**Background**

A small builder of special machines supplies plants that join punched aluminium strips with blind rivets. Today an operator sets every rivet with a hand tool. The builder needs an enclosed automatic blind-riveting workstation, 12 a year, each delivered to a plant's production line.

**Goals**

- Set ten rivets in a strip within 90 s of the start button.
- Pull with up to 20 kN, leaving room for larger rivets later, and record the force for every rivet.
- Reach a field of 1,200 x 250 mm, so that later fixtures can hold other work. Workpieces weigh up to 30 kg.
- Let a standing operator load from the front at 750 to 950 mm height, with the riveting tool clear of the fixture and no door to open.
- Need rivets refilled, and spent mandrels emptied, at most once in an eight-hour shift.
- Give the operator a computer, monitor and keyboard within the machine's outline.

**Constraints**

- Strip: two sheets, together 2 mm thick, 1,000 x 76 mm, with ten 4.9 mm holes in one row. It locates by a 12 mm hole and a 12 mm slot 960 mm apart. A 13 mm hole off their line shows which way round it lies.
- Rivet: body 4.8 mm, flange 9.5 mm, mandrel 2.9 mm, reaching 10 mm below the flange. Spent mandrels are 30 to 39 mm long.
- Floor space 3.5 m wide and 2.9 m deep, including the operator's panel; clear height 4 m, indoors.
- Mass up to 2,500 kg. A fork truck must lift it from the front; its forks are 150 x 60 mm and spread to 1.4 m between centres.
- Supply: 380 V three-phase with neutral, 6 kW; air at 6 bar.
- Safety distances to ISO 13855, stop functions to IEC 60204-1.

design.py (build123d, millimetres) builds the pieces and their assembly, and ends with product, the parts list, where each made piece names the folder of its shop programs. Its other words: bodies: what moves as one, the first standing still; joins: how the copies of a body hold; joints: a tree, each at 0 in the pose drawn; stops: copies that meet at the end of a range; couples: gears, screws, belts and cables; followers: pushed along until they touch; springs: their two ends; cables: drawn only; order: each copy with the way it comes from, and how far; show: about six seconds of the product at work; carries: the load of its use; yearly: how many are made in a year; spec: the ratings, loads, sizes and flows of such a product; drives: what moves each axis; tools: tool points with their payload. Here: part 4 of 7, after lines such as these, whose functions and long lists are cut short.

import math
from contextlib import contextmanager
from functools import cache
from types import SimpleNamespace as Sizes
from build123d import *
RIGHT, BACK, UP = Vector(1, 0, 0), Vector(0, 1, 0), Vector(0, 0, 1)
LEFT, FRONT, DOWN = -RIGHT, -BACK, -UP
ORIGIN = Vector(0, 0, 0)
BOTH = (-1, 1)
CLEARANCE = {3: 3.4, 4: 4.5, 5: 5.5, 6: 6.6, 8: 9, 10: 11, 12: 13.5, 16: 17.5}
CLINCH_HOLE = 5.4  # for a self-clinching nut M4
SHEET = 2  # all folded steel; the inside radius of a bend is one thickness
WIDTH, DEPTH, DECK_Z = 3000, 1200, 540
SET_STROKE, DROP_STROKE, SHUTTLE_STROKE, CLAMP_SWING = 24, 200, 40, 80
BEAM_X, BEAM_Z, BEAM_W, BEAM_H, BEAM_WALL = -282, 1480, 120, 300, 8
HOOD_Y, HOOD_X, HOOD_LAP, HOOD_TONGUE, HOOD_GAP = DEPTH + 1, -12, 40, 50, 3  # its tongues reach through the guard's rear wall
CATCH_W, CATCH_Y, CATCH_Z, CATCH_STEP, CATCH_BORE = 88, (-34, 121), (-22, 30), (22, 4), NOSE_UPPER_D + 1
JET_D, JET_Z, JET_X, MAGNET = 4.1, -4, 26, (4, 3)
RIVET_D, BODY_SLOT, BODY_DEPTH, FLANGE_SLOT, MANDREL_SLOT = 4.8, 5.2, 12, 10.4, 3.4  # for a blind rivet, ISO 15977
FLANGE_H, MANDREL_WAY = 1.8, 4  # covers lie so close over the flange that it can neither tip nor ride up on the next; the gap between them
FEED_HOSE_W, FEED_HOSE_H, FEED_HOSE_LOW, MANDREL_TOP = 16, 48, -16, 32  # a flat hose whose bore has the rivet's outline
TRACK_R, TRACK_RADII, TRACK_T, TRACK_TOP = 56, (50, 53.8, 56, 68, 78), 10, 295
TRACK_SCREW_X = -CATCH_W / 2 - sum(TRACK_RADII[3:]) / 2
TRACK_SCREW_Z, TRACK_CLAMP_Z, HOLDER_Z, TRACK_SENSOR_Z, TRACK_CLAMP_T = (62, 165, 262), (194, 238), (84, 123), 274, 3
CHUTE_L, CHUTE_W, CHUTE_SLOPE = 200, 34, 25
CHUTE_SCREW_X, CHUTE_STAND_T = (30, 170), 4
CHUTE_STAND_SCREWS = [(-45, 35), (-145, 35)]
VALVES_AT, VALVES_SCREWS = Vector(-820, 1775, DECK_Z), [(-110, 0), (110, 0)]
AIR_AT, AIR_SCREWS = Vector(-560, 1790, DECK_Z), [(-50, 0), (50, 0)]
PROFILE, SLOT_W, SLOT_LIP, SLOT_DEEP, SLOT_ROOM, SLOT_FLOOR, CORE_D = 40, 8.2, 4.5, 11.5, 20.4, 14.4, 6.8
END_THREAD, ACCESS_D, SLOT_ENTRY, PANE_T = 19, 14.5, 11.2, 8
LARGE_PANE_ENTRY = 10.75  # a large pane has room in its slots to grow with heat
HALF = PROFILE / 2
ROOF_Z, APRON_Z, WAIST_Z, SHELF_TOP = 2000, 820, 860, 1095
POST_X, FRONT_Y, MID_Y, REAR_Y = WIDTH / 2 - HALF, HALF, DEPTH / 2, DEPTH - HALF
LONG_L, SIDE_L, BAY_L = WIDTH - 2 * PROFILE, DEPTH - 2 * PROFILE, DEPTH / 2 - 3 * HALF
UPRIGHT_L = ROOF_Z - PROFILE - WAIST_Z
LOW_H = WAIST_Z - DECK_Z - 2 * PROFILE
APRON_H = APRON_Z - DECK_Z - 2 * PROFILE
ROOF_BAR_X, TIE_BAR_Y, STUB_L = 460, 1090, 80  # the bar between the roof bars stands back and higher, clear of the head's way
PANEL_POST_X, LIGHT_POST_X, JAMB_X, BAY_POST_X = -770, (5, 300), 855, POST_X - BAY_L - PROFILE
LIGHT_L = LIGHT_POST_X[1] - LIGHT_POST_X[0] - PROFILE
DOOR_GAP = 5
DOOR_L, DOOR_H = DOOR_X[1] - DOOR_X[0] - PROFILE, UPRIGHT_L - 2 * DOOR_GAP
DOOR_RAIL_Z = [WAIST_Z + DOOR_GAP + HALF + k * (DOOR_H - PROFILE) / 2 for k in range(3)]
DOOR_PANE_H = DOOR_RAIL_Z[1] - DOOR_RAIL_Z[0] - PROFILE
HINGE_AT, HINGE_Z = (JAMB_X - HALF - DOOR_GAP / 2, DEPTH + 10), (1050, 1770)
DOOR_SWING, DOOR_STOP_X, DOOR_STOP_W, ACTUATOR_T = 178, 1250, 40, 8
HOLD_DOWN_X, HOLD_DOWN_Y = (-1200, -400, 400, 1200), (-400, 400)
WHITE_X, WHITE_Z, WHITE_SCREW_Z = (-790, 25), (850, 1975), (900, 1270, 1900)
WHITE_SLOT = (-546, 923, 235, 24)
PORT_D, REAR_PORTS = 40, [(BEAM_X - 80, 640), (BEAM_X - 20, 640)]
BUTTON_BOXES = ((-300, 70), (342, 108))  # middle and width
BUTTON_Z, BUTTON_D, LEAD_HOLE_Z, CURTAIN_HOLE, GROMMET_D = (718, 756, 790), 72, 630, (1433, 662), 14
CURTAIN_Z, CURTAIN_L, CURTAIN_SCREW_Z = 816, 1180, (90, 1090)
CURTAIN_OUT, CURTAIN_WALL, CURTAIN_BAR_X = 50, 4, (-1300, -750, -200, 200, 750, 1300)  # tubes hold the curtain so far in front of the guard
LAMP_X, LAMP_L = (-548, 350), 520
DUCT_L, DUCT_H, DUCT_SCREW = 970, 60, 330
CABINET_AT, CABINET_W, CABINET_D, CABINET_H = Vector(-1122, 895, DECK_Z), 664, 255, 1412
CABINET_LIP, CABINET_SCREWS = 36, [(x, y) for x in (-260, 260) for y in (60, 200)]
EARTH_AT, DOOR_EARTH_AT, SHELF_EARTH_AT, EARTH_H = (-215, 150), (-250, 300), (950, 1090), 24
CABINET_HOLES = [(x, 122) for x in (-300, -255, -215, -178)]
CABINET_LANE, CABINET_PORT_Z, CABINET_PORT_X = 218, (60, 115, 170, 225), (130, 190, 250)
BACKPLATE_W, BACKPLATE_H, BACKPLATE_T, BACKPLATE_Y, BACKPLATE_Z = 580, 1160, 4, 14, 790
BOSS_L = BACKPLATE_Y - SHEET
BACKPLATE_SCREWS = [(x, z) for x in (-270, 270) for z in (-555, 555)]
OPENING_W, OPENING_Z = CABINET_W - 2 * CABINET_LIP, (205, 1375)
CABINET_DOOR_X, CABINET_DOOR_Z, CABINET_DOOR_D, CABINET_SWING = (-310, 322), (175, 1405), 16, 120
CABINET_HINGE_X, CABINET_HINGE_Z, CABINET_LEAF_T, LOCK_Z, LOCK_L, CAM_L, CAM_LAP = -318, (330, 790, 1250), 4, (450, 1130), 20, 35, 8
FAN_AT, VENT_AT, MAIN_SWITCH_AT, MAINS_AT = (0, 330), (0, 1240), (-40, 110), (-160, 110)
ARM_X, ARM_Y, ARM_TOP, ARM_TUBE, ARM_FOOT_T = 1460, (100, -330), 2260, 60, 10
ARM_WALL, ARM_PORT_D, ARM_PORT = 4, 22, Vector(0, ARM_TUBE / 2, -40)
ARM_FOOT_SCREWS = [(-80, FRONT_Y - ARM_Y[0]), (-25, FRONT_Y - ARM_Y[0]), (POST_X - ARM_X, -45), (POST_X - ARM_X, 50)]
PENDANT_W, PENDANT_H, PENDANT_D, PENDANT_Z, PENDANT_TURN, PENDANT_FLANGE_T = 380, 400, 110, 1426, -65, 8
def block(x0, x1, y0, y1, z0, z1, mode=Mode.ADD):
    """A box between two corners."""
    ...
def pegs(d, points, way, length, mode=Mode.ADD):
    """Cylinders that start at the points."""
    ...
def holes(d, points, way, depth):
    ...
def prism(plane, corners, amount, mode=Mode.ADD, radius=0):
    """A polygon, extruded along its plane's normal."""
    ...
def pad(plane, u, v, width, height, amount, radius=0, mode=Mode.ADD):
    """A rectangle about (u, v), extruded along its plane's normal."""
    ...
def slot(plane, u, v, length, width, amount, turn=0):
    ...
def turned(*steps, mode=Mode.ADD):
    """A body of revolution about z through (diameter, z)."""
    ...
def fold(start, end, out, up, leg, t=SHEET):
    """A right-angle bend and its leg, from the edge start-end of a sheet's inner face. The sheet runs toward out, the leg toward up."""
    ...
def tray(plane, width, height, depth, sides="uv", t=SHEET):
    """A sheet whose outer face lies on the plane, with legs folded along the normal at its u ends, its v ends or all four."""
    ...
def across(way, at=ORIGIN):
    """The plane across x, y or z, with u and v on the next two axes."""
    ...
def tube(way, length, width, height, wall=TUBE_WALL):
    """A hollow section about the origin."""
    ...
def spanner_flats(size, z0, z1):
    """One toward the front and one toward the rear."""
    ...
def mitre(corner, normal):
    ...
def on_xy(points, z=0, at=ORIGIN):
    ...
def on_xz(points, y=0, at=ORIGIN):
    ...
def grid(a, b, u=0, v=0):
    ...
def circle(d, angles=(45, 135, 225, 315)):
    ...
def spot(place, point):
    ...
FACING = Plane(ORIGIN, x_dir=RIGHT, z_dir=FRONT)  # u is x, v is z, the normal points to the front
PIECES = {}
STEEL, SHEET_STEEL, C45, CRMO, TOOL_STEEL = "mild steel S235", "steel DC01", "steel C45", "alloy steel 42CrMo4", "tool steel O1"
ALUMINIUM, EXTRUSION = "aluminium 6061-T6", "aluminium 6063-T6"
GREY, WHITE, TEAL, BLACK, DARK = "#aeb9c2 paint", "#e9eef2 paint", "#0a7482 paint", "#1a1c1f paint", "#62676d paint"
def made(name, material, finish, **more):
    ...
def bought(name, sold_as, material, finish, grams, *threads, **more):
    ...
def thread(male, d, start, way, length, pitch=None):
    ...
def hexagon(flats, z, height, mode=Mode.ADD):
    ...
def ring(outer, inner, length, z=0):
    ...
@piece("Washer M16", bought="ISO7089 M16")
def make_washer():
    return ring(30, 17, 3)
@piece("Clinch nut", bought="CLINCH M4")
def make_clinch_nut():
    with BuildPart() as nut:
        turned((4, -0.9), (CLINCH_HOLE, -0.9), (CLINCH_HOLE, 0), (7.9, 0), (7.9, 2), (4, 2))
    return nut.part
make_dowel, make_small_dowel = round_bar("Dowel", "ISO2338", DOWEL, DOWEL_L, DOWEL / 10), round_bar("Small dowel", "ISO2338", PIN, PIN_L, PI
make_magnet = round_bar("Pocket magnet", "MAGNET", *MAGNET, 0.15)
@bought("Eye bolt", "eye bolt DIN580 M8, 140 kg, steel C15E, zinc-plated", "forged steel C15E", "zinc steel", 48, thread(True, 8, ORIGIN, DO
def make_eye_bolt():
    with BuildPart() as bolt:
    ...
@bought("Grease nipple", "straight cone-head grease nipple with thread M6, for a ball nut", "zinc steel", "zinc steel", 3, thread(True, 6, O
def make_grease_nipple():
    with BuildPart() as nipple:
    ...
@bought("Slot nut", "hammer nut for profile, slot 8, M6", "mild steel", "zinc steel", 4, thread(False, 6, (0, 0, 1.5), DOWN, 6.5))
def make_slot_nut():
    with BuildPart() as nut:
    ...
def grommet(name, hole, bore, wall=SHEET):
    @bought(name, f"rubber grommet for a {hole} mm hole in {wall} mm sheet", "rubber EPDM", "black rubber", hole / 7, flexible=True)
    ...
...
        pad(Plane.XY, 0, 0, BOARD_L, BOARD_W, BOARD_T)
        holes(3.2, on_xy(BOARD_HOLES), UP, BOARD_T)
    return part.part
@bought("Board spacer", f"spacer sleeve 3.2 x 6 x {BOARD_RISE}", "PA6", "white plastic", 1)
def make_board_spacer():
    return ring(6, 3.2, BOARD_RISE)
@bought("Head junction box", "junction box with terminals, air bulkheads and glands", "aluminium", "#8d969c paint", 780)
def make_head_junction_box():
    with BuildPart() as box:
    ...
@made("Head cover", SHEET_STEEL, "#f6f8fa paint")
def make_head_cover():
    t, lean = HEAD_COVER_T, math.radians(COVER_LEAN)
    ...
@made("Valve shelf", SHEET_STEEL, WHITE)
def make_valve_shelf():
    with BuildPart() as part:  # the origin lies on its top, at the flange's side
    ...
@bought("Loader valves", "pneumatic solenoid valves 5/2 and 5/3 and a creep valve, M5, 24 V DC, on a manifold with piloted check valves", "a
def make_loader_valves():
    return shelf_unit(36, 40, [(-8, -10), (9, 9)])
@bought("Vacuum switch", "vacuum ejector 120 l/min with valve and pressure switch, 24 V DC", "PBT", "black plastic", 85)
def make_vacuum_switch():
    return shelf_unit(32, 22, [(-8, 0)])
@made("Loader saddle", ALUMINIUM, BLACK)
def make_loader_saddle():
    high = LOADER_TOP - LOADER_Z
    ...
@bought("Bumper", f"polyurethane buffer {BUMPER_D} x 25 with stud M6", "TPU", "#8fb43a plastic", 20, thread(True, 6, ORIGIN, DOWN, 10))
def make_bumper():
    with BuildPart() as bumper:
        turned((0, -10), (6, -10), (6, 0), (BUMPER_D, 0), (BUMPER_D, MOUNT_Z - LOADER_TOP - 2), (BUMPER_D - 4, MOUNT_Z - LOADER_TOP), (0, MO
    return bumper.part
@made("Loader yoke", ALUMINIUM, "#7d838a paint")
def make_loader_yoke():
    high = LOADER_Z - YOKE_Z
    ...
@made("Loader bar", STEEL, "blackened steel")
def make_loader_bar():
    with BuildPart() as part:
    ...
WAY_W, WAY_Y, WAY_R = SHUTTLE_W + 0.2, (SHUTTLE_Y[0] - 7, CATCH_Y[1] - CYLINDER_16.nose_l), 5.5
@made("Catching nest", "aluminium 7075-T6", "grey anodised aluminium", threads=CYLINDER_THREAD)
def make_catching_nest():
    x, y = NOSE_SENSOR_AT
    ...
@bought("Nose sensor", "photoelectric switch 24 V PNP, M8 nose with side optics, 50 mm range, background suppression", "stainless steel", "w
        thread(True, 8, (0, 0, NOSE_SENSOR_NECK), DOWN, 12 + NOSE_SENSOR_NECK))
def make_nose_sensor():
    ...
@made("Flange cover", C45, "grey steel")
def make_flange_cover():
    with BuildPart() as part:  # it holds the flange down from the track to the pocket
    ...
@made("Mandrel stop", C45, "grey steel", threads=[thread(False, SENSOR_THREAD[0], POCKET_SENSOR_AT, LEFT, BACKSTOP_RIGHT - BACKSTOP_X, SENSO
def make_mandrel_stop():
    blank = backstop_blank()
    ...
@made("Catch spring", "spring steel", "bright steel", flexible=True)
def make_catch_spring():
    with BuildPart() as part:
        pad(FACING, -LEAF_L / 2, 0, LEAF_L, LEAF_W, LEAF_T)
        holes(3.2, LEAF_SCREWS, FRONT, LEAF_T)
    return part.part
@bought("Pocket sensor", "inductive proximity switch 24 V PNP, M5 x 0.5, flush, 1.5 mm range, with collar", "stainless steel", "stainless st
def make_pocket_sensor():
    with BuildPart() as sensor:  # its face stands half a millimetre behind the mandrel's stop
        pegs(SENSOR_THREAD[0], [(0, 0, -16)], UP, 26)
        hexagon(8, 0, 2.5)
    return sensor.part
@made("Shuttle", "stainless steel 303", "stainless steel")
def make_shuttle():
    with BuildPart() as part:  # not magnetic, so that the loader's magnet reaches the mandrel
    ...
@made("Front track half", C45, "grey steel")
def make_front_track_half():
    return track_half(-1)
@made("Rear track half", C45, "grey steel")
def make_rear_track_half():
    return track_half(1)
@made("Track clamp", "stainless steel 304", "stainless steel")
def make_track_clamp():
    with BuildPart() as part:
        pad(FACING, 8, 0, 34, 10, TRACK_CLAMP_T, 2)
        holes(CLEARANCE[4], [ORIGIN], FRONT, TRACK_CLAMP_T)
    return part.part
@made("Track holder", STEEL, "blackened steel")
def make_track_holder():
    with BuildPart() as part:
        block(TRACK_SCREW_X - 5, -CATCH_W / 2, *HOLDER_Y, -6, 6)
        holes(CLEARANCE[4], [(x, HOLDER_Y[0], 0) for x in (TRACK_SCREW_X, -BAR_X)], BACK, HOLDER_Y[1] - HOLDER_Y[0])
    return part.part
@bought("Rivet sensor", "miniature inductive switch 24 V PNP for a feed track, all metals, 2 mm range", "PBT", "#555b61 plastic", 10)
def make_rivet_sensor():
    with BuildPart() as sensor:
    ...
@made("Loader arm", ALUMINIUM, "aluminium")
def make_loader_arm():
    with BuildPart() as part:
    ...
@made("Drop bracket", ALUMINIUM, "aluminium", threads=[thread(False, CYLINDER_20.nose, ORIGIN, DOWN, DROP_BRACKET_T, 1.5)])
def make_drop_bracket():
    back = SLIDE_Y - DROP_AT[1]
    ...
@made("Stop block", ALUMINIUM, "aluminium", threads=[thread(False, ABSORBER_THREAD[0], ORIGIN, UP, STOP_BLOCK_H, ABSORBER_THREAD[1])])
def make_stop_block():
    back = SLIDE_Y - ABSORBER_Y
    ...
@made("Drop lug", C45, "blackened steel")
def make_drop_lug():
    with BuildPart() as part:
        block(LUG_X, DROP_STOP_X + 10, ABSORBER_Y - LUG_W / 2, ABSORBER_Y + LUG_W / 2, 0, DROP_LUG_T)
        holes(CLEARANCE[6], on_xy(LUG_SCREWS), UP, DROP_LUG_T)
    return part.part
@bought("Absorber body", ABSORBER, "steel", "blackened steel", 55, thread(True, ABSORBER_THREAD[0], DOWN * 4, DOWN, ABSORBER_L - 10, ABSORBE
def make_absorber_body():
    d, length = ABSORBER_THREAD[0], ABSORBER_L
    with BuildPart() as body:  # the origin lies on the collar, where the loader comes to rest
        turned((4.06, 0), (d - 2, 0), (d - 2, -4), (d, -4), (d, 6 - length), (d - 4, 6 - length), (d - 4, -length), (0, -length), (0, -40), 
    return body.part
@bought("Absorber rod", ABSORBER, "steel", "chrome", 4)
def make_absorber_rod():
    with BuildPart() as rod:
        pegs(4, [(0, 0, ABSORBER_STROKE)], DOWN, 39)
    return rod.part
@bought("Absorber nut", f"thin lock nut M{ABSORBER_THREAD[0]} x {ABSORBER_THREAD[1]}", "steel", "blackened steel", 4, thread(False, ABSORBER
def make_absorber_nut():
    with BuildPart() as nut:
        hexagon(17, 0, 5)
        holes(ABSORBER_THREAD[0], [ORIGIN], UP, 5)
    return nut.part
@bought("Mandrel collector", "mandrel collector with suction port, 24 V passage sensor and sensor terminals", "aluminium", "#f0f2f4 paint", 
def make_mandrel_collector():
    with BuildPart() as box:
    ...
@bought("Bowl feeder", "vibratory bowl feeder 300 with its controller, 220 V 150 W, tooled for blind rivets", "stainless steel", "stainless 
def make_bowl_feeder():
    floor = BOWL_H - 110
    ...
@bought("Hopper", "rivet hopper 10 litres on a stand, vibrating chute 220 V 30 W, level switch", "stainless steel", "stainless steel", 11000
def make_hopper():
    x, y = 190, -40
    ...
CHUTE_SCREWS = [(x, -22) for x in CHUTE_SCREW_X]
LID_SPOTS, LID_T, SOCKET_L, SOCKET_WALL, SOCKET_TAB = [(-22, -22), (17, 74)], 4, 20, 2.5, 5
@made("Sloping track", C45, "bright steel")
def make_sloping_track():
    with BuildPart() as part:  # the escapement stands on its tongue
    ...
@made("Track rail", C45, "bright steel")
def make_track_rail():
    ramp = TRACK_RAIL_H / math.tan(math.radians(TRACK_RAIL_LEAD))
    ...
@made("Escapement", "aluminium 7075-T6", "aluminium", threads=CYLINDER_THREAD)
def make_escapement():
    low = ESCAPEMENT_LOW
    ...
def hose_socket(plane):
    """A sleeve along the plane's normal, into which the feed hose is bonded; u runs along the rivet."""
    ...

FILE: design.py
@made("Escapement hood", "PA12", "white plastic")
def make_escapement_hood():
    left, low, top, half = -CATCH_W / 2, FLANGE_H, FEED_HOSE_LOW + FEED_HOSE_H + SOCKET_WALL, FEED_HOSE_W / 2 + SOCKET_WALL
    with BuildPart() as part:  # it holds the flanges down, keeps fingers out of the shuttle's way, and the jet's air behind the rivet
        block(left, JET_X, CATCH_Y[0], WAY_Y[1] - 0.5, low, low + LID_T)
        block(left, 5, -half, half, low, top)
        block(left, 5, SHUTTLE_STROKE - 5, SHUTTLE_STROKE + 5, low, top)
        block(-5, 5, 0, SHUTTLE_STROKE, low, top)
        hose_socket(Plane((left, 0, 0), x_dir=UP, z_dir=LEFT))
        way = MANDREL_WAY / 2
        block(-way, way, 0, SHUTTLE_STROKE, low, MANDREL_TOP, Mode.SUBTRACT)  # the mandrel's way across, out and in
        for y in (0, SHUTTLE_STROKE):
            block(left, way, y - way, y + way, low, MANDREL_TOP, Mode.SUBTRACT)
        prism(FACING.offset(-SHUTTLE_STROKE - FLANGE_SLOT / 2), [(left, low), (left + 3, low), (left, low + 1)], FLANGE_SLOT, Mode.SUBTRACT)  # lead-in
        holes(CLEARANCE[4], on_xy(LID_SPOTS, low), UP, LID_T)
    return part.part


@made("Hose socket", "PA12", "white plastic")
def make_hose_socket():
    x, tab = -CATCH_W / 2 - TRACK_R, SOCKET_TAB
    with BuildPart() as part:  # it stands on the loader's track and brings the feed hose in line with the T-slot
        hose_socket(Plane((x, 0, TRACK_TOP), x_dir=RIGHT, z_dir=UP))
        block(TRACK_SCREW_X - 5, x, TRACK_T, TRACK_T + tab, TRACK_SCREW_Z[-1] - 6, TRACK_TOP + SOCKET_L)
        holes(CLEARANCE[4], [(TRACK_SCREW_X, TRACK_T, TRACK_SCREW_Z[-1])], BACK, tab)
    return part.part


@bought("Air fitting", "slim push-in fitting M5 for a 6 mm air tube", "brass", "nickel", 6, thread(True, 5, ORIGIN, DOWN, 5))
def make_air_fitting():
    with BuildPart() as fitting:
        turned((2.5, -5), (5, -5), (5, 0), (11, 0), (11, 16), (9, 16), (9, 19), (6, 19), (6, 4), (2.5, 4))
    return fitting.part


@made("Track stand", STEEL, GREY)
def make_track_stand():
    t, to_stand = CHUTE_STAND_T, CHUTE_STAND.inverse() * CHUTE
    (x0, _, z0), (x1, _, z1) = (spot(to_stand, (x, 0, -8)) for x in (CHUTE_L - 14, 16))
    with BuildPart() as part:
        prism(FACING.offset(-t), [(x0, 2 * t), (x1, 2 * t), (x1, z1), (x0, z0)], t)
        prism(FACING.offset(-t), [(x0 + 30, 50), (x1 - 30, 50), (x1 - 30, z1 - 65), (x0 + 30, z0 - 40)], t, Mode.SUBTRACT, 8)
        fold((x0, t, 2 * t), (x1, t, 2 * t), DOWN, BACK, 44, t)
        holes(CLEARANCE[5], [spot(to_stand, p) for p in on_xz(CHUTE_SCREWS, -CHUTE_W / 2)], BACK, t)
        holes(CLEARANCE[8], on_xy(CHUTE_STAND_SCREWS), UP, t)
    return part.part


@bought("Valve island", "valve island, six 5/2 solenoid valves 24 V DC, with check valves and a dump valve", "aluminium", "aluminium", 2400)
def make_valve_island():
    with BuildPart() as island:
        pad(Plane.XY, 0, 0, 245, 80, 12, 5)
        block(-95, 95, -40, 40, 12, 40)
        for k in range(6):
            x = (k - 2.5) * 30
            block(x - 12, x + 12, -40, 40, 40, 78)
            pegs(13, [(x, -20, 78), (x, 20, 78)], UP, 14)
        holes(CLEARANCE[8], on_xy(VALVES_SCREWS), UP, 12)
    return island.part


@bought("Air unit", "filter regulator G1/2 with gauge, pressure switch and lockable shut-off, on a stand", "aluminium", "#b8bec4 paint", 1900)
def make_air_unit():
    with BuildPart() as unit:
        pad(Plane.XY, 0, 0, 125, 70, 12, 5)
        block(-32, 32, -35, -29, 12, 220)
        block(-35, 35, -30, 30, 160, 220)
        pegs(50, [(0, 0, 160)], DOWN, 110)
        pegs(42, [(0, 0, 220)], UP, 55)
        pegs(44, [(0, 30, 190)], BACK, 22)
        pegs(27, [(-50, 0, 190)], RIGHT, 100)  # ports G1/2, ISO 228
        holes(CLEARANCE[8], on_xy(AIR_SCREWS), UP, 12)
    return unit.part


# ================================================================ Guard
def profile_section(way):
    """The 40 x 40 profile across way: four slots, a core hole and four corner voids."""
    lip, floor = HALF - SLOT_LIP, HALF - SLOT_DEEP
    side = [(HALF + 1, SLOT_W / 2), (lip, SLOT_W / 2), (lip, SLOT_ROOM / 2), (floor + (SLOT_ROOM - SLOT_FLOOR) / 2, SLOT_ROOM / 2), (floor, SLOT_FLOOR / 2)]
    with BuildSketch(across(way)) as section:
        RectangleRounded(PROFILE, PROFILE, 2)
        with PolarLocations(0, 4):
            Polygon(*side, *[(u, -v) for u, v in reversed(side)], align=None, mode=Mode.SUBTRACT)
        with GridLocations(30, 30, 2, 2):
            Rectangle(5.6, 5.6, mode=Mode.SUBTRACT)
        Circle(CORE_D / 2, mode=Mode.SUBTRACT)
    return section.sketch


def guard_bar(name, way, length, *bolts, ends=(0, 1)):
    """A length of profile. Each bolt (distance, side of its head) passes through it into the tapped end of another bar."""
    @made(name, EXTRUSION, "aluminium")
    def make_bar():
        section = profile_section(way)
        with BuildPart() as part:
            extrude(section, length, dir=way)
            for end in ends:
                holes(8, [way * length * end], way * (1 - 2 * end), END_THREAD)
            for s, side in bolts:
                holes(CLEARANCE[8], [way * s + side * HALF], -side, PROFILE - SLOT_DEEP + 1)
                holes(ACCESS_D, [way * s + side * HALF], -side, SLOT_LIP + 1)
        return part.part
    make_bar.way, make_bar.length, make_bar.bolts, make_bar.ends = way, length, bolts, ends
    return make_bar


POST_L = ROOF_Z - DECK_Z
LOW_BOLT, APRON_BOLT, WAIST_BOLT, SHELF_BOLT, TOP_BOLT = (z - HALF - DECK_Z for z in (DECK_Z + PROFILE, APRON_Z, WAIST_Z, SHELF_TOP, ROOF_Z))
SHELF_OVER_WAIST = SHELF_TOP - HALF - WAIST_Z
REAR_WAIST_X = PANEL_POST_X + HALF
UPRIGHT_X = (*LIGHT_POST_X, JAMB_X, BAY_POST_X)

make_front_left_post = guard_bar("Front left post", UP, POST_L, (LOW_BOLT, LEFT), (APRON_BOLT, LEFT), (TOP_BOLT, LEFT), (WAIST_BOLT, FRONT), ends=())
make_front_right_post = guard_bar("Front right post", UP, POST_L, (LOW_BOLT, RIGHT), (APRON_BOLT, RIGHT), (TOP_BOLT, RIGHT), (WAIST_BOLT, FRONT), ends=())
make_rear_left_post = guard_bar("Rear left post", UP, POST_L, (LOW_BOLT, LEFT), (TOP_BOLT, LEFT), (WAIST_BOLT, BACK), ends=())
make_rear_right_post = guard_bar("Rear right post", UP, POST_L, (LOW_BOLT, RIGHT), (TOP_BOLT, RIGHT), (WAIST_BOLT, BACK), (SHELF_BOLT, BACK), ends=())
make_long_bottom_rail = guard_bar("Long bottom rail", RIGHT, LONG_L, *[(LONG_L / 2 + x, UP) for x in HOLD_DOWN_X])
make_side_bottom_rail = guard_bar("Side bottom rail", BACK, SIDE_L, *[(SIDE_L / 2 + y, UP) for y in HOLD_DOWN_Y], ends=())
make_apron_rail = guard_bar("Apron rail", RIGHT, LONG_L, (LONG_L / 2, UP))
make_mullion = guard_bar("Mullion", UP, APRON_H, ends=(1,))
make_side_rail = guard_bar("Side rail", BACK, SIDE_L, (SIDE_L / 2, UP))
make_upright = guard_bar("Upright", UP, UPRIGHT_L)
make_shelf_upright = guard_bar("Shelf upright", UP, UPRIGHT_L, (SHELF_OVER_WAIST, BACK))
make_light_upright = guard_bar("Light upright", UP, UPRIGHT_L, *[(z - WAIST_Z, LEFT) for z in DOOR_RAIL_Z])
make_light_rail = guard_bar("Light rail", RIGHT, LIGHT_L)
make_panel_post = guard_bar("Panel post", UP, POST_L - 2 * PROFILE, (WAIST_BOLT - PROFILE, LEFT), ends=(1,))
make_rear_waist_rail = guard_bar("Rear waist rail", RIGHT, LONG_L / 2 - REAR_WAIST_X, *[(x - REAR_WAIST_X, DOWN) for x in UPRIGHT_X], ends=(0,))
make_front_top_rail = guard_bar("Front top rail", RIGHT, LONG_L, *[(LONG_L / 2 + s * ROOF_BAR_X, FRONT) for s in BOTH])
make_rear_top_rail = guard_bar("Rear top rail", RIGHT, LONG_L, *[(LONG_L / 2 + x, UP) for x in (PANEL_POST_X, *UPRIGHT_X)], *[(LONG_L / 2 + s * ROOF_BAR_X, BACK) for s in BOTH])
make_left_roof_bar = guard_bar("Left roof bar", BACK, SIDE_L, (SIDE_L / 2, RIGHT), (TIE_BAR_Y - PROFILE, DOWN))
make_right_roof_bar = guard_bar("Right roof bar", BACK, SIDE_L, (SIDE_L / 2, LEFT), (TIE_BAR_Y - PROFILE, DOWN))
make_middle_roof_bar = guard_bar("Middle roof bar", RIGHT, POST_X - ROOF_BAR_X - PROFILE, (BAY_POST_X - ROOF_BAR_X - HALF, UP), ends=(0,))
make_stub = guard_bar("Stub", UP, STUB_L)
make_tie_bar = guard_bar("Tie bar", RIGHT, 2 * ROOF_BAR_X + PROFILE, (HALF, UP), (2 * ROOF_BAR_X + HALF, UP), ends=())
make_bay_post = guard_bar("Bay post", UP, UPRIGHT_L + PROFILE, (HALF, FRONT), (SHELF_OVER_WAIST + PROFILE, FRONT), ends=(1,))
make_shelf_bar = guard_bar("Shelf bar", BACK, BAY_L)
make_door_stile = guard_bar("Door stile", UP, DOOR_H, *[(z - WAIST_Z - DOOR_GAP, LEFT) for z in DOOR_RAIL_Z], ends=())
make_door_rail = guard_bar("Door rail", RIGHT, DOOR_L)

STRIP = [(0, 4.1), (-4.5, 4.1), (-4.5, 4.5), (-6, 3.6), (-6, 3), (-1.2, 3)]  # half of a slot cover: depth, width
GASKET = [(1, 5), (0, 5), (0, 4.1), (-7, 4.1), (-7, 0), (-5.5, 0), (-5.5, 1), (1, 1)]  # half of a panel gasket


def slot_strip(name, length):
    @made(name, "PVC", "black plastic", flexible=True)
    def make_strip():
        with BuildPart() as part:
            prism(Plane.YZ, [(y, z) for z, y in STRIP] + [(-y, z) for z, y in reversed(STRIP)], length)
        return part.part
    return make_strip


def gasket(name, length):
    @made(name, "rubber EPDM", "black rubber")
    def make_gasket():
        half = [(y, z) for z, y in GASKET if y]
        with BuildPart() as part:
            prism(Plane.YZ.offset(-length / 2), half[:4] + [(-y, z) for y, z in half[3::-1] + half[:3:-1]] + half[4:], length)
        return part.part
    return make_gasket


make_long_strip, make_mullion_strip, make_post_strip = slot_strip("Long strip", LONG_L), slot_strip("Mullion strip", APRON_H), slot_strip("Post strip", CURTAIN_Z - DECK_Z)
APRON_W, APRON_X, APRON_MID_Z, LOW_MID_Z = (LONG_L - PROFILE) / 2, (LONG_L + PROFILE) / 4, (DECK_Z + APRON_Z) / 2, (DECK_Z + WAIST_Z) / 2
REAR_PANEL_W = LONG_L / 2 - REAR_WAIST_X
make_apron_gasket, make_side_gasket, make_rear_gasket = gasket("Apron gasket", APRON_W), gasket("Side gasket", SIDE_L), gasket("Rear gasket", REAR_PANEL_W)


def panel(width, height, leads=(), d=GROMMET_D):
    with BuildPart() as part:
        pad(FACING.offset(-SHEET / 2), 0, 0, width + 2 * SLOT_ENTRY, height - 2 * GASKET[5][0], SHEET)
        if leads:
            holes(d, on_xz(leads, -SHEET / 2), BACK, SHEET)
    return part.part


def apron_leads(side):
    return [(BUTTON_BOXES[side > 0][0] - side * APRON_X, LEAD_HOLE_Z - APRON_MID_Z), (side * (CURTAIN_HOLE[0] - APRON_X), CURTAIN_HOLE[1] - APRON_MID_Z)]


@made("Left apron panel", SHEET_STEEL, GREY)
def make_left_apron_panel():
    return panel(APRON_W, APRON_H, apron_leads(-1))


@made("Right apron panel", SHEET_STEEL, GREY)
def make_right_apron_panel():
    return panel(APRON_W, APRON_H, apron_leads(1))


@made("Side panel", SHEET_STEEL, "#ccd5dc paint")
def make_side_panel():
    return panel(SIDE_L, LOW_H)


REAR_PANEL_AT = Vector(REAR_WAIST_X + REAR_PANEL_W / 2, REAR_Y, LOW_MID_Z)


@made("Rear panel", SHEET_STEEL, "#ccd5dc paint")
def make_rear_panel():
    return panel(REAR_PANEL_W, LOW_H, [(x - REAR_PANEL_AT.X, z - LOW_MID_Z) for x, z in REAR_PORTS], PORT_D)


def pane(width, height, entry=SLOT_ENTRY):
    with BuildPart() as part:
        pad(FACING.offset(-PANE_T / 2), 0, 0, width + 2 * entry, height + 2 * entry, PANE_T)
    return part.part


@made("Large pane", "PC", "clear")
def make_large_pane():
    return pane(BAY_L, UPRIGHT_L, LARGE_PANE_ENTRY)


@made("Light pane", "PC", "clear")
def make_light_pane():
    return pane(LIGHT_L, DOOR_PANE_H)


@made("Door pane", "PC", "clear")
def make_door_pane():
    return pane(DOOR_L, DOOR_PANE_H)


SCREEN_X, SCREEN_Z, SCREEN_NOTCH, SCREEN_T = (BAY_POST_X - HALF, POST_X - HALF - 2), (WAIST_Z - PROFILE, ROOF_Z), 45, 6
SCREEN_POST_SCREWS = [(BAY_POST_X, z) for z in (1300, 1750)]
SCREEN_BAR_SCREWS = [(x, z - HALF) for x in (980, 1360) for z in (WAIST_Z, SHELF_TOP, ROOF_Z)]


@made("Bay screen", "PC", "clear")
def make_bay_screen():
    with BuildPart() as part:  # an arm at the keyboard can't reach past it to the table
        block(*SCREEN_X, -SCREEN_T, 0, *SCREEN_Z)
        pad(FACING, SCREEN_X[1], ROOF_Z, 2 * SCREEN_NOTCH, 2 * SCREEN_NOTCH, SCREEN_T, 6, Mode.SUBTRACT)
        holes(7.5, on_xz(SCREEN_POST_SCREWS + SCREEN_BAR_SCREWS), FRONT, SCREEN_T)  # wide, since it grows with heat
    return part.part


WHITE_AT = Vector(sum(WHITE_X) / 2, DEPTH - PROFILE, sum(WHITE_Z) / 2)
WHITE_SCREWS = [(x, z) for x in (PANEL_POST_X, LIGHT_POST_X[0]) for z in WHITE_SCREW_Z]


@made("White panel", SHEET_STEEL, WHITE)
def make_white_panel():
    x, _, z = WHITE_AT
    with BuildPart() as part:
        pad(FACING, 0, 0, WHITE_X[1] - WHITE_X[0], WHITE_Z[1] - WHITE_Z[0], SHEET, 18)
        slot(FACING, WHITE_SLOT[0] - x, WHITE_SLOT[1] - z, *WHITE_SLOT[2:], SHEET)
        pad(FACING, BEAM_X - BEAM_W / 2 - HOOD_GAP + 250 - x, BEAM_Z - z, 500, BEAM_H + 2 * HOOD_GAP, SHEET, 3, Mode.SUBTRACT)  # beam, hood and ram pass here
        pad(FACING, -ROOF_BAR_X - x, ROOF_Z - HALF - z, PROFILE + 4, PROFILE + 4, SHEET, 2, Mode.SUBTRACT)
        holes(CLEARANCE[6], [(u - x, 0, v - z) for u, v in WHITE_SCREWS], FRONT, SHEET)
    return part.part


SHELF_AT = (BAY_POST_X + BAY_L / 2 + HALF, MID_Y + BAY_L / 2 + HALF)
SHELF_SPAN = BAY_L / 2 + HALF
SHELF_SIDE_SCREWS = grid(2 * SHELF_SPAN, 360)
SHELF_FRONT_SCREWS = [(s * 180, -SHELF_SPAN) for s in BOTH]


@made("Shelf", SHEET_STEEL, "#cfd9e0 paint")
def make_shelf():
    a, b = BAY_L / 2, BAY_L / 2 + PROFILE
    with BuildPart() as part:
        prism(Plane.XY, [(1 - a, -b), (a - 1, -b), (a - 1, 1 - a), (b, 1 - a), (b, a - 1), (-b, a - 1), (-b, 1 - a), (1 - a, 1 - a)], SHEET)
        holes(CLEARANCE[6], on_xy(SHELF_SIDE_SCREWS + SHELF_FRONT_SCREWS), UP, SHEET)
    return part.part


BRACKET_HOLE, LUG_T = 24, 6


@bought("Corner bracket", "corner bracket 40 x 40 for profile, slot 8", "zinc", "#6c737a paint", 55)
def make_corner_bracket():
    with BuildPart() as bracket:
        prism(Plane.XY.offset(-14), [(0, 0), (38, 0), (38, LUG_T), (LUG_T, 38), (0, 38)], 28)
        block(LUG_T, 40, LUG_T, 40, -11, 11, Mode.SUBTRACT)
        holes(CLEARANCE[6], [(BRACKET_HOLE, 0, 0)], BACK, LUG_T)
        holes(CLEARANCE[6], [(0, BRACKET_HOLE, 0)], RIGHT, LUG_T)
    return bracket.part


HINGE, HINGE_SCREW_X, HINGE_RISE = "door hinge for profile, slot 8", HALF + DOOR_GAP / 2, HINGE_AT[1] - DEPTH


@bought("Post leaf", HINGE, "zinc", BLACK, 70)
def make_post_leaf():
    with BuildPart() as leaf:
        block(8.5, 38, -HINGE_RISE, LUG_T - HINGE_RISE, -28, 28)
        for z in (-28, 12.2):
            pegs(16, [(0, 0, z)], UP, 15.8)
            block(0, 12, -HINGE_RISE, 2, z, z + 15.8)
        pegs(6, [(0, 0, -28)], UP, 56)
        holes(CLEARANCE[6], [(HINGE_SCREW_X, -HINGE_RISE, 0)], BACK, LUG_T)
    return leaf.part


@bought("Door leaf", HINGE, "zinc", BLACK, 50)
def make_door_leaf():
    with BuildPart() as leaf:
        block(-38, -8.5, -HINGE_RISE, LUG_T - HINGE_RISE, -28, 28)
        pegs(15.6, [(0, 0, -12)], UP, 24)
        block(-12, -3, -HINGE_RISE, LUG_T - HINGE_RISE, -12, 12)
        holes(6.1, [(0, 0, -12)], UP, 24)
        holes(CLEARANCE[6], [(-HINGE_SCREW_X, -HINGE_RISE, 0)], BACK, LUG_T)
    return leaf.part


@bought("Door stop", "door stop for profile, slot 8", "PA6", "black plastic", 70)
def make_door_stop():
    ajar = math.radians(180 - DOOR_SWING)
    reach = HINGE_RISE + HINGE_RISE / math.cos(ajar) + (DOOR_STOP_X - DOOR_STOP_W / 2 - HINGE_AT[0]) * math.tan(ajar)
    with BuildPart() as stop:  # the open door's bottom rail lies against it, far from the hinges
        prism(Plane.YZ.offset(-DOOR_STOP_W / 2), [(0, -18), (LUG_T, -18), (LUG_T, 9), (reach, 24), (reach, 40), (0, 40)], DOOR_STOP_W)
        holes(CLEARANCE[6], [ORIGIN], BACK, LUG_T)
    return stop.part


SWITCH_LUGS = [(0, -36), (0, 36)]


@bought("Door switch", "coded safety door switch with 50 N holding magnet, two channels, 24 V", "PBT", "#b9c0c6 plastic", 180)
def make_door_switch():
    with BuildPart() as switch:  # the door's actuator shuts against it
        pad(FACING, 0, 0, 30, 100, LUG_T, 3)
        pad(FACING, 22.5, 0, 75, 44, 22 + ACTUATOR_T, 3)
        block(HALF, 70, -ACTUATOR_T, 0, -30, 30, Mode.SUBTRACT)
        holes(CLEARANCE[6], on_xz(SWITCH_LUGS), FRONT, LUG_T)
    return switch.part


@bought("Door actuator", "coded actuator with steel armature plate, for the safety door switch", "PBT and steel", "#b9c0c6 plastic", 70)
def make_door_actuator():
    with BuildPart() as actuator:
        pad(FACING, 0, 0, 30, 100, LUG_T, 3)
        pad(FACING, 0, 0, 30, 44, ACTUATOR_T, 3)
        holes(CLEARANCE[6], on_xz(SWITCH_LUGS), FRONT, LUG_T)
    return actuator.part


@bought("Door handle", "bridge handle 120 mm for profile", "PA6", "black plastic", 60)
def make_door_handle():
    with BuildPart() as handle:
        pad(FACING.offset(-LUG_T), 0, 0, 22, 150, LUG_T, 8)
        prism(Plane.YZ.offset(-9), [(0, -52), (40, -42), (40, 42), (0, 52)], 18)
        pad(Plane.YZ.offset(-12), 11, 0, 38, 72, 24, 6, Mode.SUBTRACT)
        holes(CLEARANCE[6], on_xz([(0, -63), (0, 63)]), BACK, LUG_T)
    return handle.part


@bought("Light curtain", "safety light curtain type 4, 1100 mm field, 14 mm resolution, 15 ms, 24 V, sender or receiver", "aluminium", "#d6b90c paint", 1900)
def make_light_curtain():
    with BuildPart() as curtain:
        pad(Plane.XY, 0, -HALF, 44, PROFILE, CURTAIN_L, 3)
        for z in (0, CURTAIN_L - 15):  # end caps
            pad(Plane.XY.offset(z), 0, -HALF, 46, PROFILE, 15, 3)
        holes(CLEARANCE[6], [(0, 0, z) for z in CURTAIN_SCREW_Z], FRONT, PROFILE)
        holes(12, [(0, -LUG_T, z) for z in CURTAIN_SCREW_Z], FRONT, PROFILE)
    return curtain.part


CURTAIN_MID_Z = (APRON_Z - PROFILE + ROOF_Z) / 2


@made("Curtain spacer", EXTRUSION, "aluminium")
def make_curtain_spacer():
    with BuildPart() as part:  # between a front post and the curtain
        tube(UP, ROOF_Z - APRON_Z + PROFILE, PROFILE, CURTAIN_OUT, CURTAIN_WALL)
        holes(CLEARANCE[6], [(0, CURTAIN_OUT / 2, CURTAIN_Z + z - CURTAIN_MID_Z) for z in CURTAIN_SCREW_Z], FRONT, CURTAIN_OUT)
    return part.part


def curtain_bar(spots):
    """It closes the gap behind the curtain's beams, below or above."""
    with BuildPart() as part:
        tube(RIGHT, LONG_L - 2, CURTAIN_OUT, PROFILE, CURTAIN_WALL)
        holes(CLEARANCE[6], [(x, CURTAIN_OUT / 2, 0) for x in spots], FRONT, CURTAIN_OUT)
    return part.part


@made("Curtain sill", EXTRUSION, "aluminium")
def make_curtain_sill():  # it also carries the button boxes
    return curtain_bar([*CURTAIN_BAR_X, *[x + u for (x, _), station in zip(BUTTON_BOXES, BUTTON_STATIONS) for u, _ in station.screws]])


@made("Curtain lintel", EXTRUSION, "aluminium")
def make_curtain_lintel():
    return curtain_bar(CURTAIN_BAR_X)


LAMP_SCREWS = [(s * (LAMP_L / 2 + 10), 0) for s in BOTH]


@bought("Lamp", "LED machine lamp 24 V 12 W with end brackets", "aluminium", BLACK, 420)
def make_lamp():
    with BuildPart() as lamp:
        pad(Plane.YZ.offset(-LAMP_L / 2), 0, -20, 36, 20, LAMP_L, 6)
        for s in BOTH:
            block(s * (LAMP_L / 2 - 14), s * LAMP_L / 2, -12, 12, -14, 0)
            block(s * LAMP_L / 2, s * (LAMP_L / 2 + 18), -9, 9, -SHEET, 0)
        holes(CLEARANCE[6], on_xy(LAMP_SCREWS), DOWN, SHEET)
    return lamp.part


DUCT_SCREWS = [(s * DUCT_SCREW, 0) for s in BOTH]


@bought("Duct", f"slotted wiring duct 40 x {DUCT_H}, {DUCT_L} long", "PVC", "#8f979e plastic", 380)
def make_duct():
    with BuildPart() as duct:
        tray_side = [(HALF, 0), (HALF, DUCT_H), (HALF - 5, DUCT_H), (HALF - 5, DUCT_H - 2), (HALF - 2, DUCT_H - 2), (HALF - 2, SHEET)]
        prism(Plane.YZ.offset(-DUCT_L / 2), tray_side + [(-y, z) for y, z in reversed(tray_side)], DUCT_L)
        with Locations((0, 0, DUCT_H / 2 + 2)):
            with GridLocations(17, 1, 56, 1):
                Box(7, PROFILE, DUCT_H - 20, mode=Mode.SUBTRACT)
        holes(CLEARANCE[6], on_xy(DUCT_SCREWS), UP, SHEET)
    return duct.part


def button_box(name, wide, sold_as):
    """The origin lies on the curtain sill's face, level with the apron rail's slot."""
    low, seam, top = (z - APRON_Z + HALF for z in BUTTON_Z)
    screws = [(s * (wide / 2 - 12), 0) for s in BOTH]

    @bought(f"{name} base", sold_as, "ABS", "#2c2e31 plastic", 1.6 * wide)
    def make_base():
        with BuildPart() as base:
            block(-wide / 2, wide / 2, -SHEET, 0, low - 4, 10)
            pad(Plane.XY.offset(low), 0, -SHEET - BUTTON_D / 2, wide, BUTTON_D, seam - low, 4)
            pegs(18, [(0, -BUTTON_D / 2, low)], DOWN, 18)  # gland
            pad(FACING, 0, low + 3, wide + 24, 14, SHEET, 3)  # feet, with their screws
            pegs(8, [(s * (wide / 2 + 5), -SHEET, low + 3) for s in BOTH], FRONT, 2.5)
            holes(CLEARANCE[6], on_xz(screws), FRONT, SHEET)
        return base.part

    @bought(f"{name} lid", sold_as, "ABS", "#f0ad00 plastic", 0.9 * wide)
    def make_lid():
        with BuildPart() as lid:
            pad(Plane.XY.offset(seam), 0, -SHEET - BUTTON_D / 2, wide, BUTTON_D, top - seam, 4)
            holes(7, on_xy(grid(wide - 14, BUTTON_D - 14, 0, -SHEET - BUTTON_D / 2), top), DOWN, 6)
            holes(22, [(x, -SHEET - BUTTON_D / 2, top) for x in keys], DOWN, 12)
        return lid.part
    keys = [0] if wide < 100 else [-24, 24]
    return Sizes(base=make_base, lid=make_lid, screws=screws, keys=[Vector(x, -SHEET - BUTTON_D / 2, top) for x in keys])


BUTTON_STATIONS = [button_box("Start box", BUTTON_BOXES[0][1], "push button box, one hole 22 mm"), button_box("Stop box", BUTTON_BOXES[1][1], "push button box, two holes 22 mm")]
BUTTON_TAIL = 11
BUTTON_THREAD = thread(True, 22, ORIGIN, DOWN, BUTTON_TAIL, 1.5)


def button(*head):
    with BuildPart() as part:
        turned((0, -BUTTON_TAIL), (22, -BUTTON_TAIL), (22, 0), *head)
    return part.part


@bought("Start button", "industrial push button 22 mm, momentary, flush, 1 NO, 24 V", "PA6", "#d9c55a plastic", 25, BUTTON_THREAD)
def make_start_button():
    return button((29, 0), (28, 4), (23, 4), (23, 3), (0, 3))


@bought("Reset button", "industrial push button 22 mm, momentary, flush, blue, 1 NO, 24 V", "PA6", "#2a5fb4 plastic", 25, BUTTON_THREAD)
def make_reset_button():
    return button((29, 0), (28, 4), (23, 4), (23, 3), (0, 3))


@bought("Stop button", "low mushroom emergency stop button for a 22 mm hole, latching, two NC contacts", "PA6", "#c8281c plastic", 45, BUTTON_THREAD)
def make_stop_button():
    return button((29, 0), (29, 6), (20, 6), (20, 10), (40, 12), (40, 17), (30, 21), (0, 22))


@bought("Selector", "selector switch 22 mm, two positions, 1 NO + 1 NC, 24 V", "PA6", "black plastic", 30, BUTTON_THREAD)
def make_selector():
    with BuildPart() as part:
        turned((0, -BUTTON_TAIL), (22, -BUTTON_TAIL), (22, 0), (29, 0), (28, 10), (0, 10))
        pad(Plane.XY, 0, 0, 8, 27, 26, 3)
    return part.part


@bought("Button nut", "ring nut M22 x 1.5", "PA6", "black plastic", 3, thread(False, 22, ORIGIN, UP, 7, 1.5))
def make_button_nut():
    with BuildPart() as nut:
        hexagon(27, 0, 7)
        holes(22, [ORIGIN], UP, 7)
    return nut.part

for station in BUTTON_STATIONS:
    PIECES[station.lid.label]["threads"] = [thread(False, 22, key, DOWN, 12, 1.5) for key in station.keys]


# ================================================================ Cabinet
CABINET_DOOR_Y = CABINET_D + CABINET_DOOR_D + SHEET  # its outer face
CABINET_HINGES = [Vector(CABINET_HINGE_X, CABINET_DOOR_Y + CABINET_LEAF_T, z) for z in CABINET_HINGE_Z]
HINGE_FOOT = CABINET_D - CABINET_DOOR_Y - CABINET_LEAF_T
FOOT_SCREWS, WING_SCREWS = [(-2, z) for z in (-25, 25)], [(32, z) for z in (-9, 9)]
LOCKS = [Vector(OPENING_W / 2 + CAM_LAP - CAM_L, CABINET_DOOR_Y, z) for z in LOCK_Z]


def hinge_screws(points, y):
    return [Vector(at.X + u, y, at.Z + v) for at in CABINET_HINGES for u, v in points]


@made("Cabinet shell", SHEET_STEEL, "#cfd9e0 paint")
def make_cabinet_shell():
    a, t = CABINET_W / 2, SHEET
    with BuildPart() as part:
        tray(Plane((0, 0, CABINET_H / 2), x_dir=LEFT, z_dir=BACK), CABINET_W, CABINET_H, CABINET_D - 2 * t, "u")
        for s in BOTH:
            fold((s * (a - t), CABINET_D - 2 * t, 0), (s * (a - t), CABINET_D - 2 * t, CABINET_H), BACK, LEFT * s, CABINET_LIP - 2 * t)
        holes(CLINCH_HOLE, hinge_screws(FOOT_SCREWS, CABINET_D), FRONT, t)
        holes(24, on_xz(CABINET_HOLES[:1]), BACK, t)
        holes(14, on_xz(CABINET_HOLES[1:]), BACK, t)
        holes(PORT_D, [(a, CABINET_LANE, z) for z in CABINET_PORT_Z], LEFT, t)
    return part.part


def cabinet_end(d, points):
    with BuildPart() as part:
        pad(Plane.XY, 0, CABINET_D / 2, CABINET_W - 2 * SHEET, CABINET_D - 2 * SHEET, SHEET, SHEET)
        holes(d, on_xy(points), UP, SHEET)
    return part.part


@made("Cabinet floor", SHEET_STEEL, "#cfd9e0 paint")
def make_cabinet_floor():
    return cabinet_end(CLEARANCE[8], CABINET_SCREWS + [EARTH_AT])


@bought("Earth stud", "earth stud M6 with toothed flange, ring terminal and nut", "brass", "brass", 14, thread(True, 6, ORIGIN, DOWN, 10))
def make_earth_stud():
    with BuildPart() as part:  # its teeth bite through the paint
        turned((0, -10), (6, -10), (6, 0), (16, 0), (16, 2), (6, 2), (6, EARTH_H), (0, EARTH_H))
        hexagon(10, 2, 5)
        hexagon(10, 9, 5)
    return part.part


@made("Cabinet roof", SHEET_STEEL, "#cfd9e0 paint")
def make_cabinet_roof():
    return cabinet_end(PORT_D, [(x, CABINET_LANE) for x in CABINET_PORT_X])


@made("Backplate boss", STEEL, "#cfd9e0 paint")
def make_backplate_boss():  # it also takes the earth studs of the cabinet's door and of the shelves
    return ring(20, 6, BOSS_L)


def device(name, sold_as, finish, grams, wide, high, deep):
    """A cabinet device on its back plate, with terminals above and below; it stands out toward +y."""
    screws = [(0, s * (high / 2 + 9)) for s in BOTH]

    @bought(name, sold_as, "ABS V0", finish, grams)
    def make_device():
        with BuildPart() as part:
            block(-wide / 2, wide / 2, 0, 3, -high / 2 - 16, high / 2 + 16)
            block(-wide / 2, wide / 2, 0, deep - 14, -high / 2, high / 2)
            block(2 - wide / 2, wide / 2 - 2, 0, deep, -0.28 * high, 0.28 * high)
            holes(5, [(x, deep - 14, s * 0.39 * high) for x in range(9 - wide // 2, wide // 2 - 6, 9 + wide // 60) for s in BOTH], FRONT, 6)
            holes(CLEARANCE[4], on_xz(screws), BACK, 3)
        return part.part
    make_device.screws, make_device.high, make_device.deep = screws, high, deep
    return make_device


make_servo_drive = device("Servo drive", "servo drive 220 V 1.5 kW, 8.3 A, 25 A peak, 24 V logic supply, quick-stop input, safe torque off, brake output, real-time bus", "#33373c plastic", 1500, 55, 170, 170)
make_brake_resistor = device("Brake resistor", "braking resistor 50 ohm 200 W with thermostat", "aluminium", 600, 60, 170, 40)
make_mains_filter = device("Mains filter", "mains filter 380 V three-phase 16 A", "zinc steel", 900, 50, 170, 85)
make_controller = device("Controller", "motion PLC 24 V, 32 inputs, 16 outputs, analogue input, real-time bus, Ethernet", "#48505a plastic", 700, 150, 100, 85)
make_safety_relay = device("Safety relay", "two-channel safety relay 24 V, 10 ms, instant and delayed contacts, manual or automatic reset", "#e6c419 plastic", 300, 45, 100, 115)
make_power_supply = device("Power supply", "enclosed power supply 220 V to 24 V 240 W, 10 A", "aluminium", 1000, 63, 125, 115)
make_breakers = device("Breakers", "circuit breakers 380 V 16 A three-pole and 3 x 6 A", "#e9e9e4 plastic", 700, 108, 85, 75)
make_contactor = device("Contactor", "contactor 380 V 18 A, 24 V coil, mirror contact", "#70777e plastic", 380, 45, 80, 95)
make_terminals = device("Terminals", "row of terminals with fuses and an earth bar", "#9aa1a8 plastic", 900, 440, 60, 55)
DEVICES = [*[(make_servo_drive, (x, 360)) for x in (-220, -140, -60, 20)], (make_brake_resistor, (130, 360)), (make_mains_filter, (220, 360)),
           (make_controller, (-170, 40)), (make_safety_relay, (-30, 40)), (make_power_supply, (70, 40)), (make_safety_relay, (160, 40)),
           (make_breakers, (170, -200)), (make_contactor, (40, -200)), (make_contactor, (-30, -200)), (make_terminals, (0, -440))]


@made("Backplate", "galvanised steel DX51D", "zinc steel")
def make_backplate():
    with BuildPart() as part:
        pad(FACING.offset(-BACKPLATE_T), 0, 0, BACKPLATE_W, BACKPLATE_H, BACKPLATE_T, 5)
        holes(CLEARANCE[6], on_xz(BACKPLATE_SCREWS), BACK, BACKPLATE_T)
        holes(4, [(x + u, 0, z + v) for make, (x, z) in DEVICES for u, v in make.screws], BACK, BACKPLATE_T)
    return part.part


FAN_SCREWS, SWITCH_SCREWS = grid(134, 134), [(-28, -28), (28, 28)]
DOOR_NUTS = [Vector(x + u, CABINET_DOOR_Y - SHEET, z + v) for x, z in (FAN_AT, VENT_AT) for u, v in FAN_SCREWS] + hinge_screws(WING_SCREWS, CABINET_DOOR_Y - SHEET)
SWITCH_NUTS = on_xz(SWITCH_SCREWS, CABINET_D - SHEET, Vector(MAIN_SWITCH_AT[0], 0, MAIN_SWITCH_AT[1]))
CABINET_DOOR_MID = Vector(sum(CABINET_DOOR_X) / 2, CABINET_DOOR_Y, sum(CABINET_DOOR_Z) / 2)
CABINET_DOOR_H, LOCK_D, LOCK_FLATS = CABINET_DOOR_Z[1] - CABINET_DOOR_Z[0], 19, 16


@made("Gland plate", SHEET_STEEL, "#cfd9e0 paint")
def make_gland_plate():
    with BuildPart() as part:  # the mains come in and are switched off here, below the door
        block(-OPENING_W / 2, OPENING_W / 2, CABINET_D - SHEET, CABINET_D, 0, OPENING_Z[0])
        holes(CLINCH_HOLE, SWITCH_NUTS, BACK, SHEET)
        holes(48, on_xz([MAIN_SWITCH_AT], CABINET_D), FRONT, SHEET)
        holes(25.5, on_xz([MAINS_AT], CABINET_D), FRONT, SHEET)
    return part.part


@made("Cabinet header", SHEET_STEEL, "#cfd9e0 paint")
def make_cabinet_header():
    with BuildPart() as part:
        block(-OPENING_W / 2, OPENING_W / 2, CABINET_D - SHEET, CABINET_D, OPENING_Z[1], CABINET_H)
    return part.part


@made("Cabinet door", SHEET_STEEL, "#cfd9e0 paint")
def make_cabinet_door():
    plane = FACING.offset(-CABINET_DOOR_Y)
    with BuildPart() as part:
        tray(Plane(CABINET_DOOR_MID, x_dir=RIGHT, z_dir=FRONT), CABINET_DOOR_X[1] - CABINET_DOOR_X[0], CABINET_DOOR_H, CABINET_DOOR_D)
        for x, z in (FAN_AT, VENT_AT):
            pad(plane, x, z, 120, 120, SHEET, 4, Mode.SUBTRACT)
        holes(CLINCH_HOLE, DOOR_NUTS, BACK, SHEET)
        for at in LOCKS:
            with BuildSketch(Plane(at, x_dir=RIGHT, z_dir=FRONT)):
                Circle(LOCK_D / 2 + 0.1)
                Rectangle(2 * LOCK_D, LOCK_FLATS + 0.2, mode=Mode.INTERSECT)
            extrude(amount=SHEET, mode=Mode.SUBTRACT)
    return part.part


@bought("Door seal", "self-adhesive hollow seal 10 x 18, as a closed frame", "rubber EPDM", "black rubber", 260, flexible=True)
def make_door_seal():
    plane, wide, high, deep = FACING.offset(SHEET - CABINET_DOOR_Y), OPENING_W + 2, CABINET_DOOR_H - 34, CABINET_DOOR_D + 2
    with BuildPart() as seal:  # the shut door squeezes it by 2
        for grow, depth, mode in ((20, deep, Mode.ADD), (17, deep - 1.5, Mode.SUBTRACT), (3, deep - 1.5, Mode.ADD), (0, deep, Mode.SUBTRACT)):
            pad(plane, 0, CABINET_DOOR_MID.Z, wide + grow, high + grow, depth, 2 + grow / 2, mode)
    return seal.part


CABINET_HINGE = f"screw-on cabinet hinge with a stop at {CABINET_SWING} degrees"


@bought("Hinge foot", CABINET_HINGE, "zinc", BLACK, 60)
def make_hinge_foot():
    near, far = (circle(d, [CABINET_SWING])[0] for d in (12, 28))
    with BuildPart() as foot:
        block(-10, 6, HINGE_FOOT, HINGE_FOOT + LUG_T, -32, 32)
        prism(Plane.XY.offset(-17), [(-10, HINGE_FOOT), (6, HINGE_FOOT), (6, -8), (near[0], -8), near, far, (-10, far[1])], 34)
        pegs(12, [(0, 0, -17)], UP, 34)
        holes(12.4, [(0, 0, -8.1)], UP, 16.2)
        pegs(5, [(0, 0, -17)], UP, 34)
        holes(CLEARANCE[4], on_xz(FOOT_SCREWS, HINGE_FOOT), BACK, LUG_T)
    return foot.part


@bought("Hinge wing", CABINET_HINGE, "zinc", BLACK, 35)
def make_hinge_wing():
    with BuildPart() as wing:
        pegs(12, [(0, 0, -8)], UP, 16)
        block(0, 16, -CABINET_LEAF_T, 0, -8, 8)
        block(15, 40, -CABINET_LEAF_T, 0, -17, 17)
        holes(5.06, [(0, 0, -8)], UP, 16)
        holes(CLEARANCE[4], on_xz(WING_SCREWS), FRONT, CABINET_LEAF_T)
    return wing.part


CAM_LOCK, CAM_Z = f"quarter-turn cam lock for a sheet door, barrel M{LOCK_D} x 1 and {LOCK_L} long, with two keys", -LOCK_L - 2.2


@bought("Lock barrel", CAM_LOCK, "zinc die-cast", "chrome", 21, thread(True, LOCK_D, ORIGIN, DOWN, LOCK_L, 1))
def make_lock_barrel():
    with BuildPart() as barrel:
        turned((13.1, -LOCK_L), (LOCK_D, -LOCK_L), (LOCK_D, 0), (23, 0), (23, 1.5), (21, 2.5), (13.1, 2.5))
        spanner_flats(LOCK_FLATS, -LOCK_L, 0)
    return barrel.part


@bought("Lock plug", CAM_LOCK, "zinc die-cast", "zinc steel", 18, thread(False, 4, (0, 0, CAM_Z), UP, 8))
def make_lock_plug():
    with BuildPart() as plug:
        pegs(13, [(0, 0, 2.5)], DOWN, LOCK_L + 2.7)
        pad(Plane.XY.offset(CAM_Z), 0, 0, 7, 7, 2)
        block(-1.15, 1.15, -3.9, 3.9, -10, 2.5, Mode.SUBTRACT)  # keyway
        holes(4, [(0, 0, CAM_Z)], UP, 8)
    return plug.part


@bought("Lock nut M19", f"nut M{LOCK_D} x 1 for a cam lock", "zinc steel", "zinc steel", 3, thread(False, LOCK_D, ORIGIN, UP, 3, 1))
def make_lock_ring():
    with BuildPart() as nut:
        hexagon(22, 0, 3)
        holes(LOCK_D, [ORIGIN], UP, 3)
    return nut.part


@bought("Lock cam", f"straight cam {CAM_L} with ramped edges, for a cam lock", "zinc steel", "zinc steel", 10)
def make_lock_cam():
    with BuildPart() as cam:
        pad(Plane.XY.offset(CAM_Z), (CAM_L - 8) / 2, 0, CAM_L + 8, 16, 2, 5)
        pad(Plane.XY.offset(CAM_Z), 0, 0, 7.05, 7.05, 2, mode=Mode.SUBTRACT)
        for s in BOTH:  # the ramps draw the door onto its seal
            prism(Plane.YZ.offset(LOCK_D / 2), [(s * 3, CAM_Z + 2), (s * 8, CAM_Z + 0.5), (s * 8, CAM_Z + 2)], CAM_L, Mode.SUBTRACT)
    return cam.part


def louvre(depth):
    with BuildPart() as part:
        pad(FACING.offset(-6), 0, 0, 150, 150, 6, 6)
        pad(FACING, 0, 0, 118, 118, depth, 4)
        for k in range(7):
            block(-52, 52, -depth, 6, 15 * k - 49, 15 * k - 41, Mode.SUBTRACT)
        holes(CLEARANCE[4], on_xz(FAN_SCREWS), BACK, 6)
    return part.part


@bought("Filter fan", "filter fan 120 mm, 24 V 5 W", "ABS V0", "#b9c0c6 plastic", 450)
def make_filter_fan():
    return louvre(45)


@bought("Outlet filter", "outlet filter 120 mm", "ABS V0", "#b9c0c6 plastic", 150)
def make_outlet_filter():
    return louvre(14)


@bought("Main switch", "lockable main switch 380 V 25 A, three-pole", "PA6 V0", "#c8281c plastic", 240)
def make_main_switch():
    with BuildPart() as switch:
        pad(FACING.offset(-6), 0, 0, 70, 70, 6, 5)
        pegs(46, [(0, -50, 0)], BACK, 66)
        pad(FACING.offset(-32), 0, 0, 12, 46, 20, 4)
        holes(CLEARANCE[4], on_xz(SWITCH_SCREWS), BACK, 6)
    return switch.part


MAINS_GLAND = "nylon cable gland M25 x 1.5 for a 14 mm cable"


@bought("Mains gland", MAINS_GLAND, "PA6", "black plastic", 18, thread(True, 25, ORIGIN, DOWN, 10, 1.5))
def make_mains_gland():
    with BuildPart() as gland:
        hexagon(33, 0, 6)
        turned((14, -10), (25, -10), (25, 0), (30, 0), (30, 22), (22, 28), (14, 28))
        holes(14, [ORIGIN], UP, 6)
    return gland.part


@bought("Gland nut", "lock nut M25 x 1.5 for a cable gland", "PA6", "black plastic", 4, thread(False, 25, ORIGIN, UP, 6, 1.5))
def make_gland_nut():
    with BuildPart() as nut:
        hexagon(32, 0, 6)
        holes(25, [ORIGIN], UP, 6)
    return nut.part


# ================================================================ Pendant and computer
ARM_POST_L, ARM_BEAM_L = ARM_TOP - ROOF_Z - ARM_FOOT_T, ARM_Y[0] - ARM_Y[1] + ARM_TUBE
PENDANT_TOP = PENDANT_Z + PENDANT_H / 2
ARM_DROP_L = ARM_TOP - PENDANT_TOP - PENDANT_FLANGE_T
PENDANT_HEAD = Pos(ARM_X, ARM_Y[1], PENDANT_TOP) * Rot(0, 0, PENDANT_TURN)
PENDANT = PENDANT_HEAD * Pos(0, -PENDANT_D / 2, -PENDANT_H / 2)
PENDANT_SCREWS, STIFFENER_D, STIFFENER_T = grid(100, 50), 86, 6
PENDANT_PORT_D = 30
make_pendant_grommet = grommet("Pendant grommet", PENDANT_PORT_D, PENDANT_PORT_D - 8, SHEET + STIFFENER_T)
LID_SCREWS = [(x, PENDANT_D - 10) for x in (-130, 130)]


@made("Arm foot", STEEL, GREY)
def make_arm_foot():
    with BuildPart() as part:
        pad(Plane.XY, -30, -17, 140, 166, ARM_FOOT_T, 5)
        holes(CLEARANCE[6], on_xy(ARM_FOOT_SCREWS), UP, ARM_FOOT_T)
    return part.part


@made("Arm post", STEEL, GREY)
def make_arm_post():
    with BuildPart() as part:
        tube(UP, ARM_POST_L, ARM_TUBE, ARM_TUBE, ARM_WALL)
        mitre((0, 0, (ARM_POST_L - ARM_TUBE) / 2), (0, -1, 1))
        holes(ARM_PORT_D, [ARM_PORT], FRONT, ARM_WALL)
    return part.part


@made("Arm beam", STEEL, GREY)
def make_arm_beam():
    with BuildPart() as part:
        tube(BACK, ARM_BEAM_L, ARM_TUBE, ARM_TUBE, ARM_WALL)
        for s in BOTH:
            mitre((0, s * (ARM_BEAM_L - ARM_TUBE) / 2, 0), (0, s, -1))
    return part.part
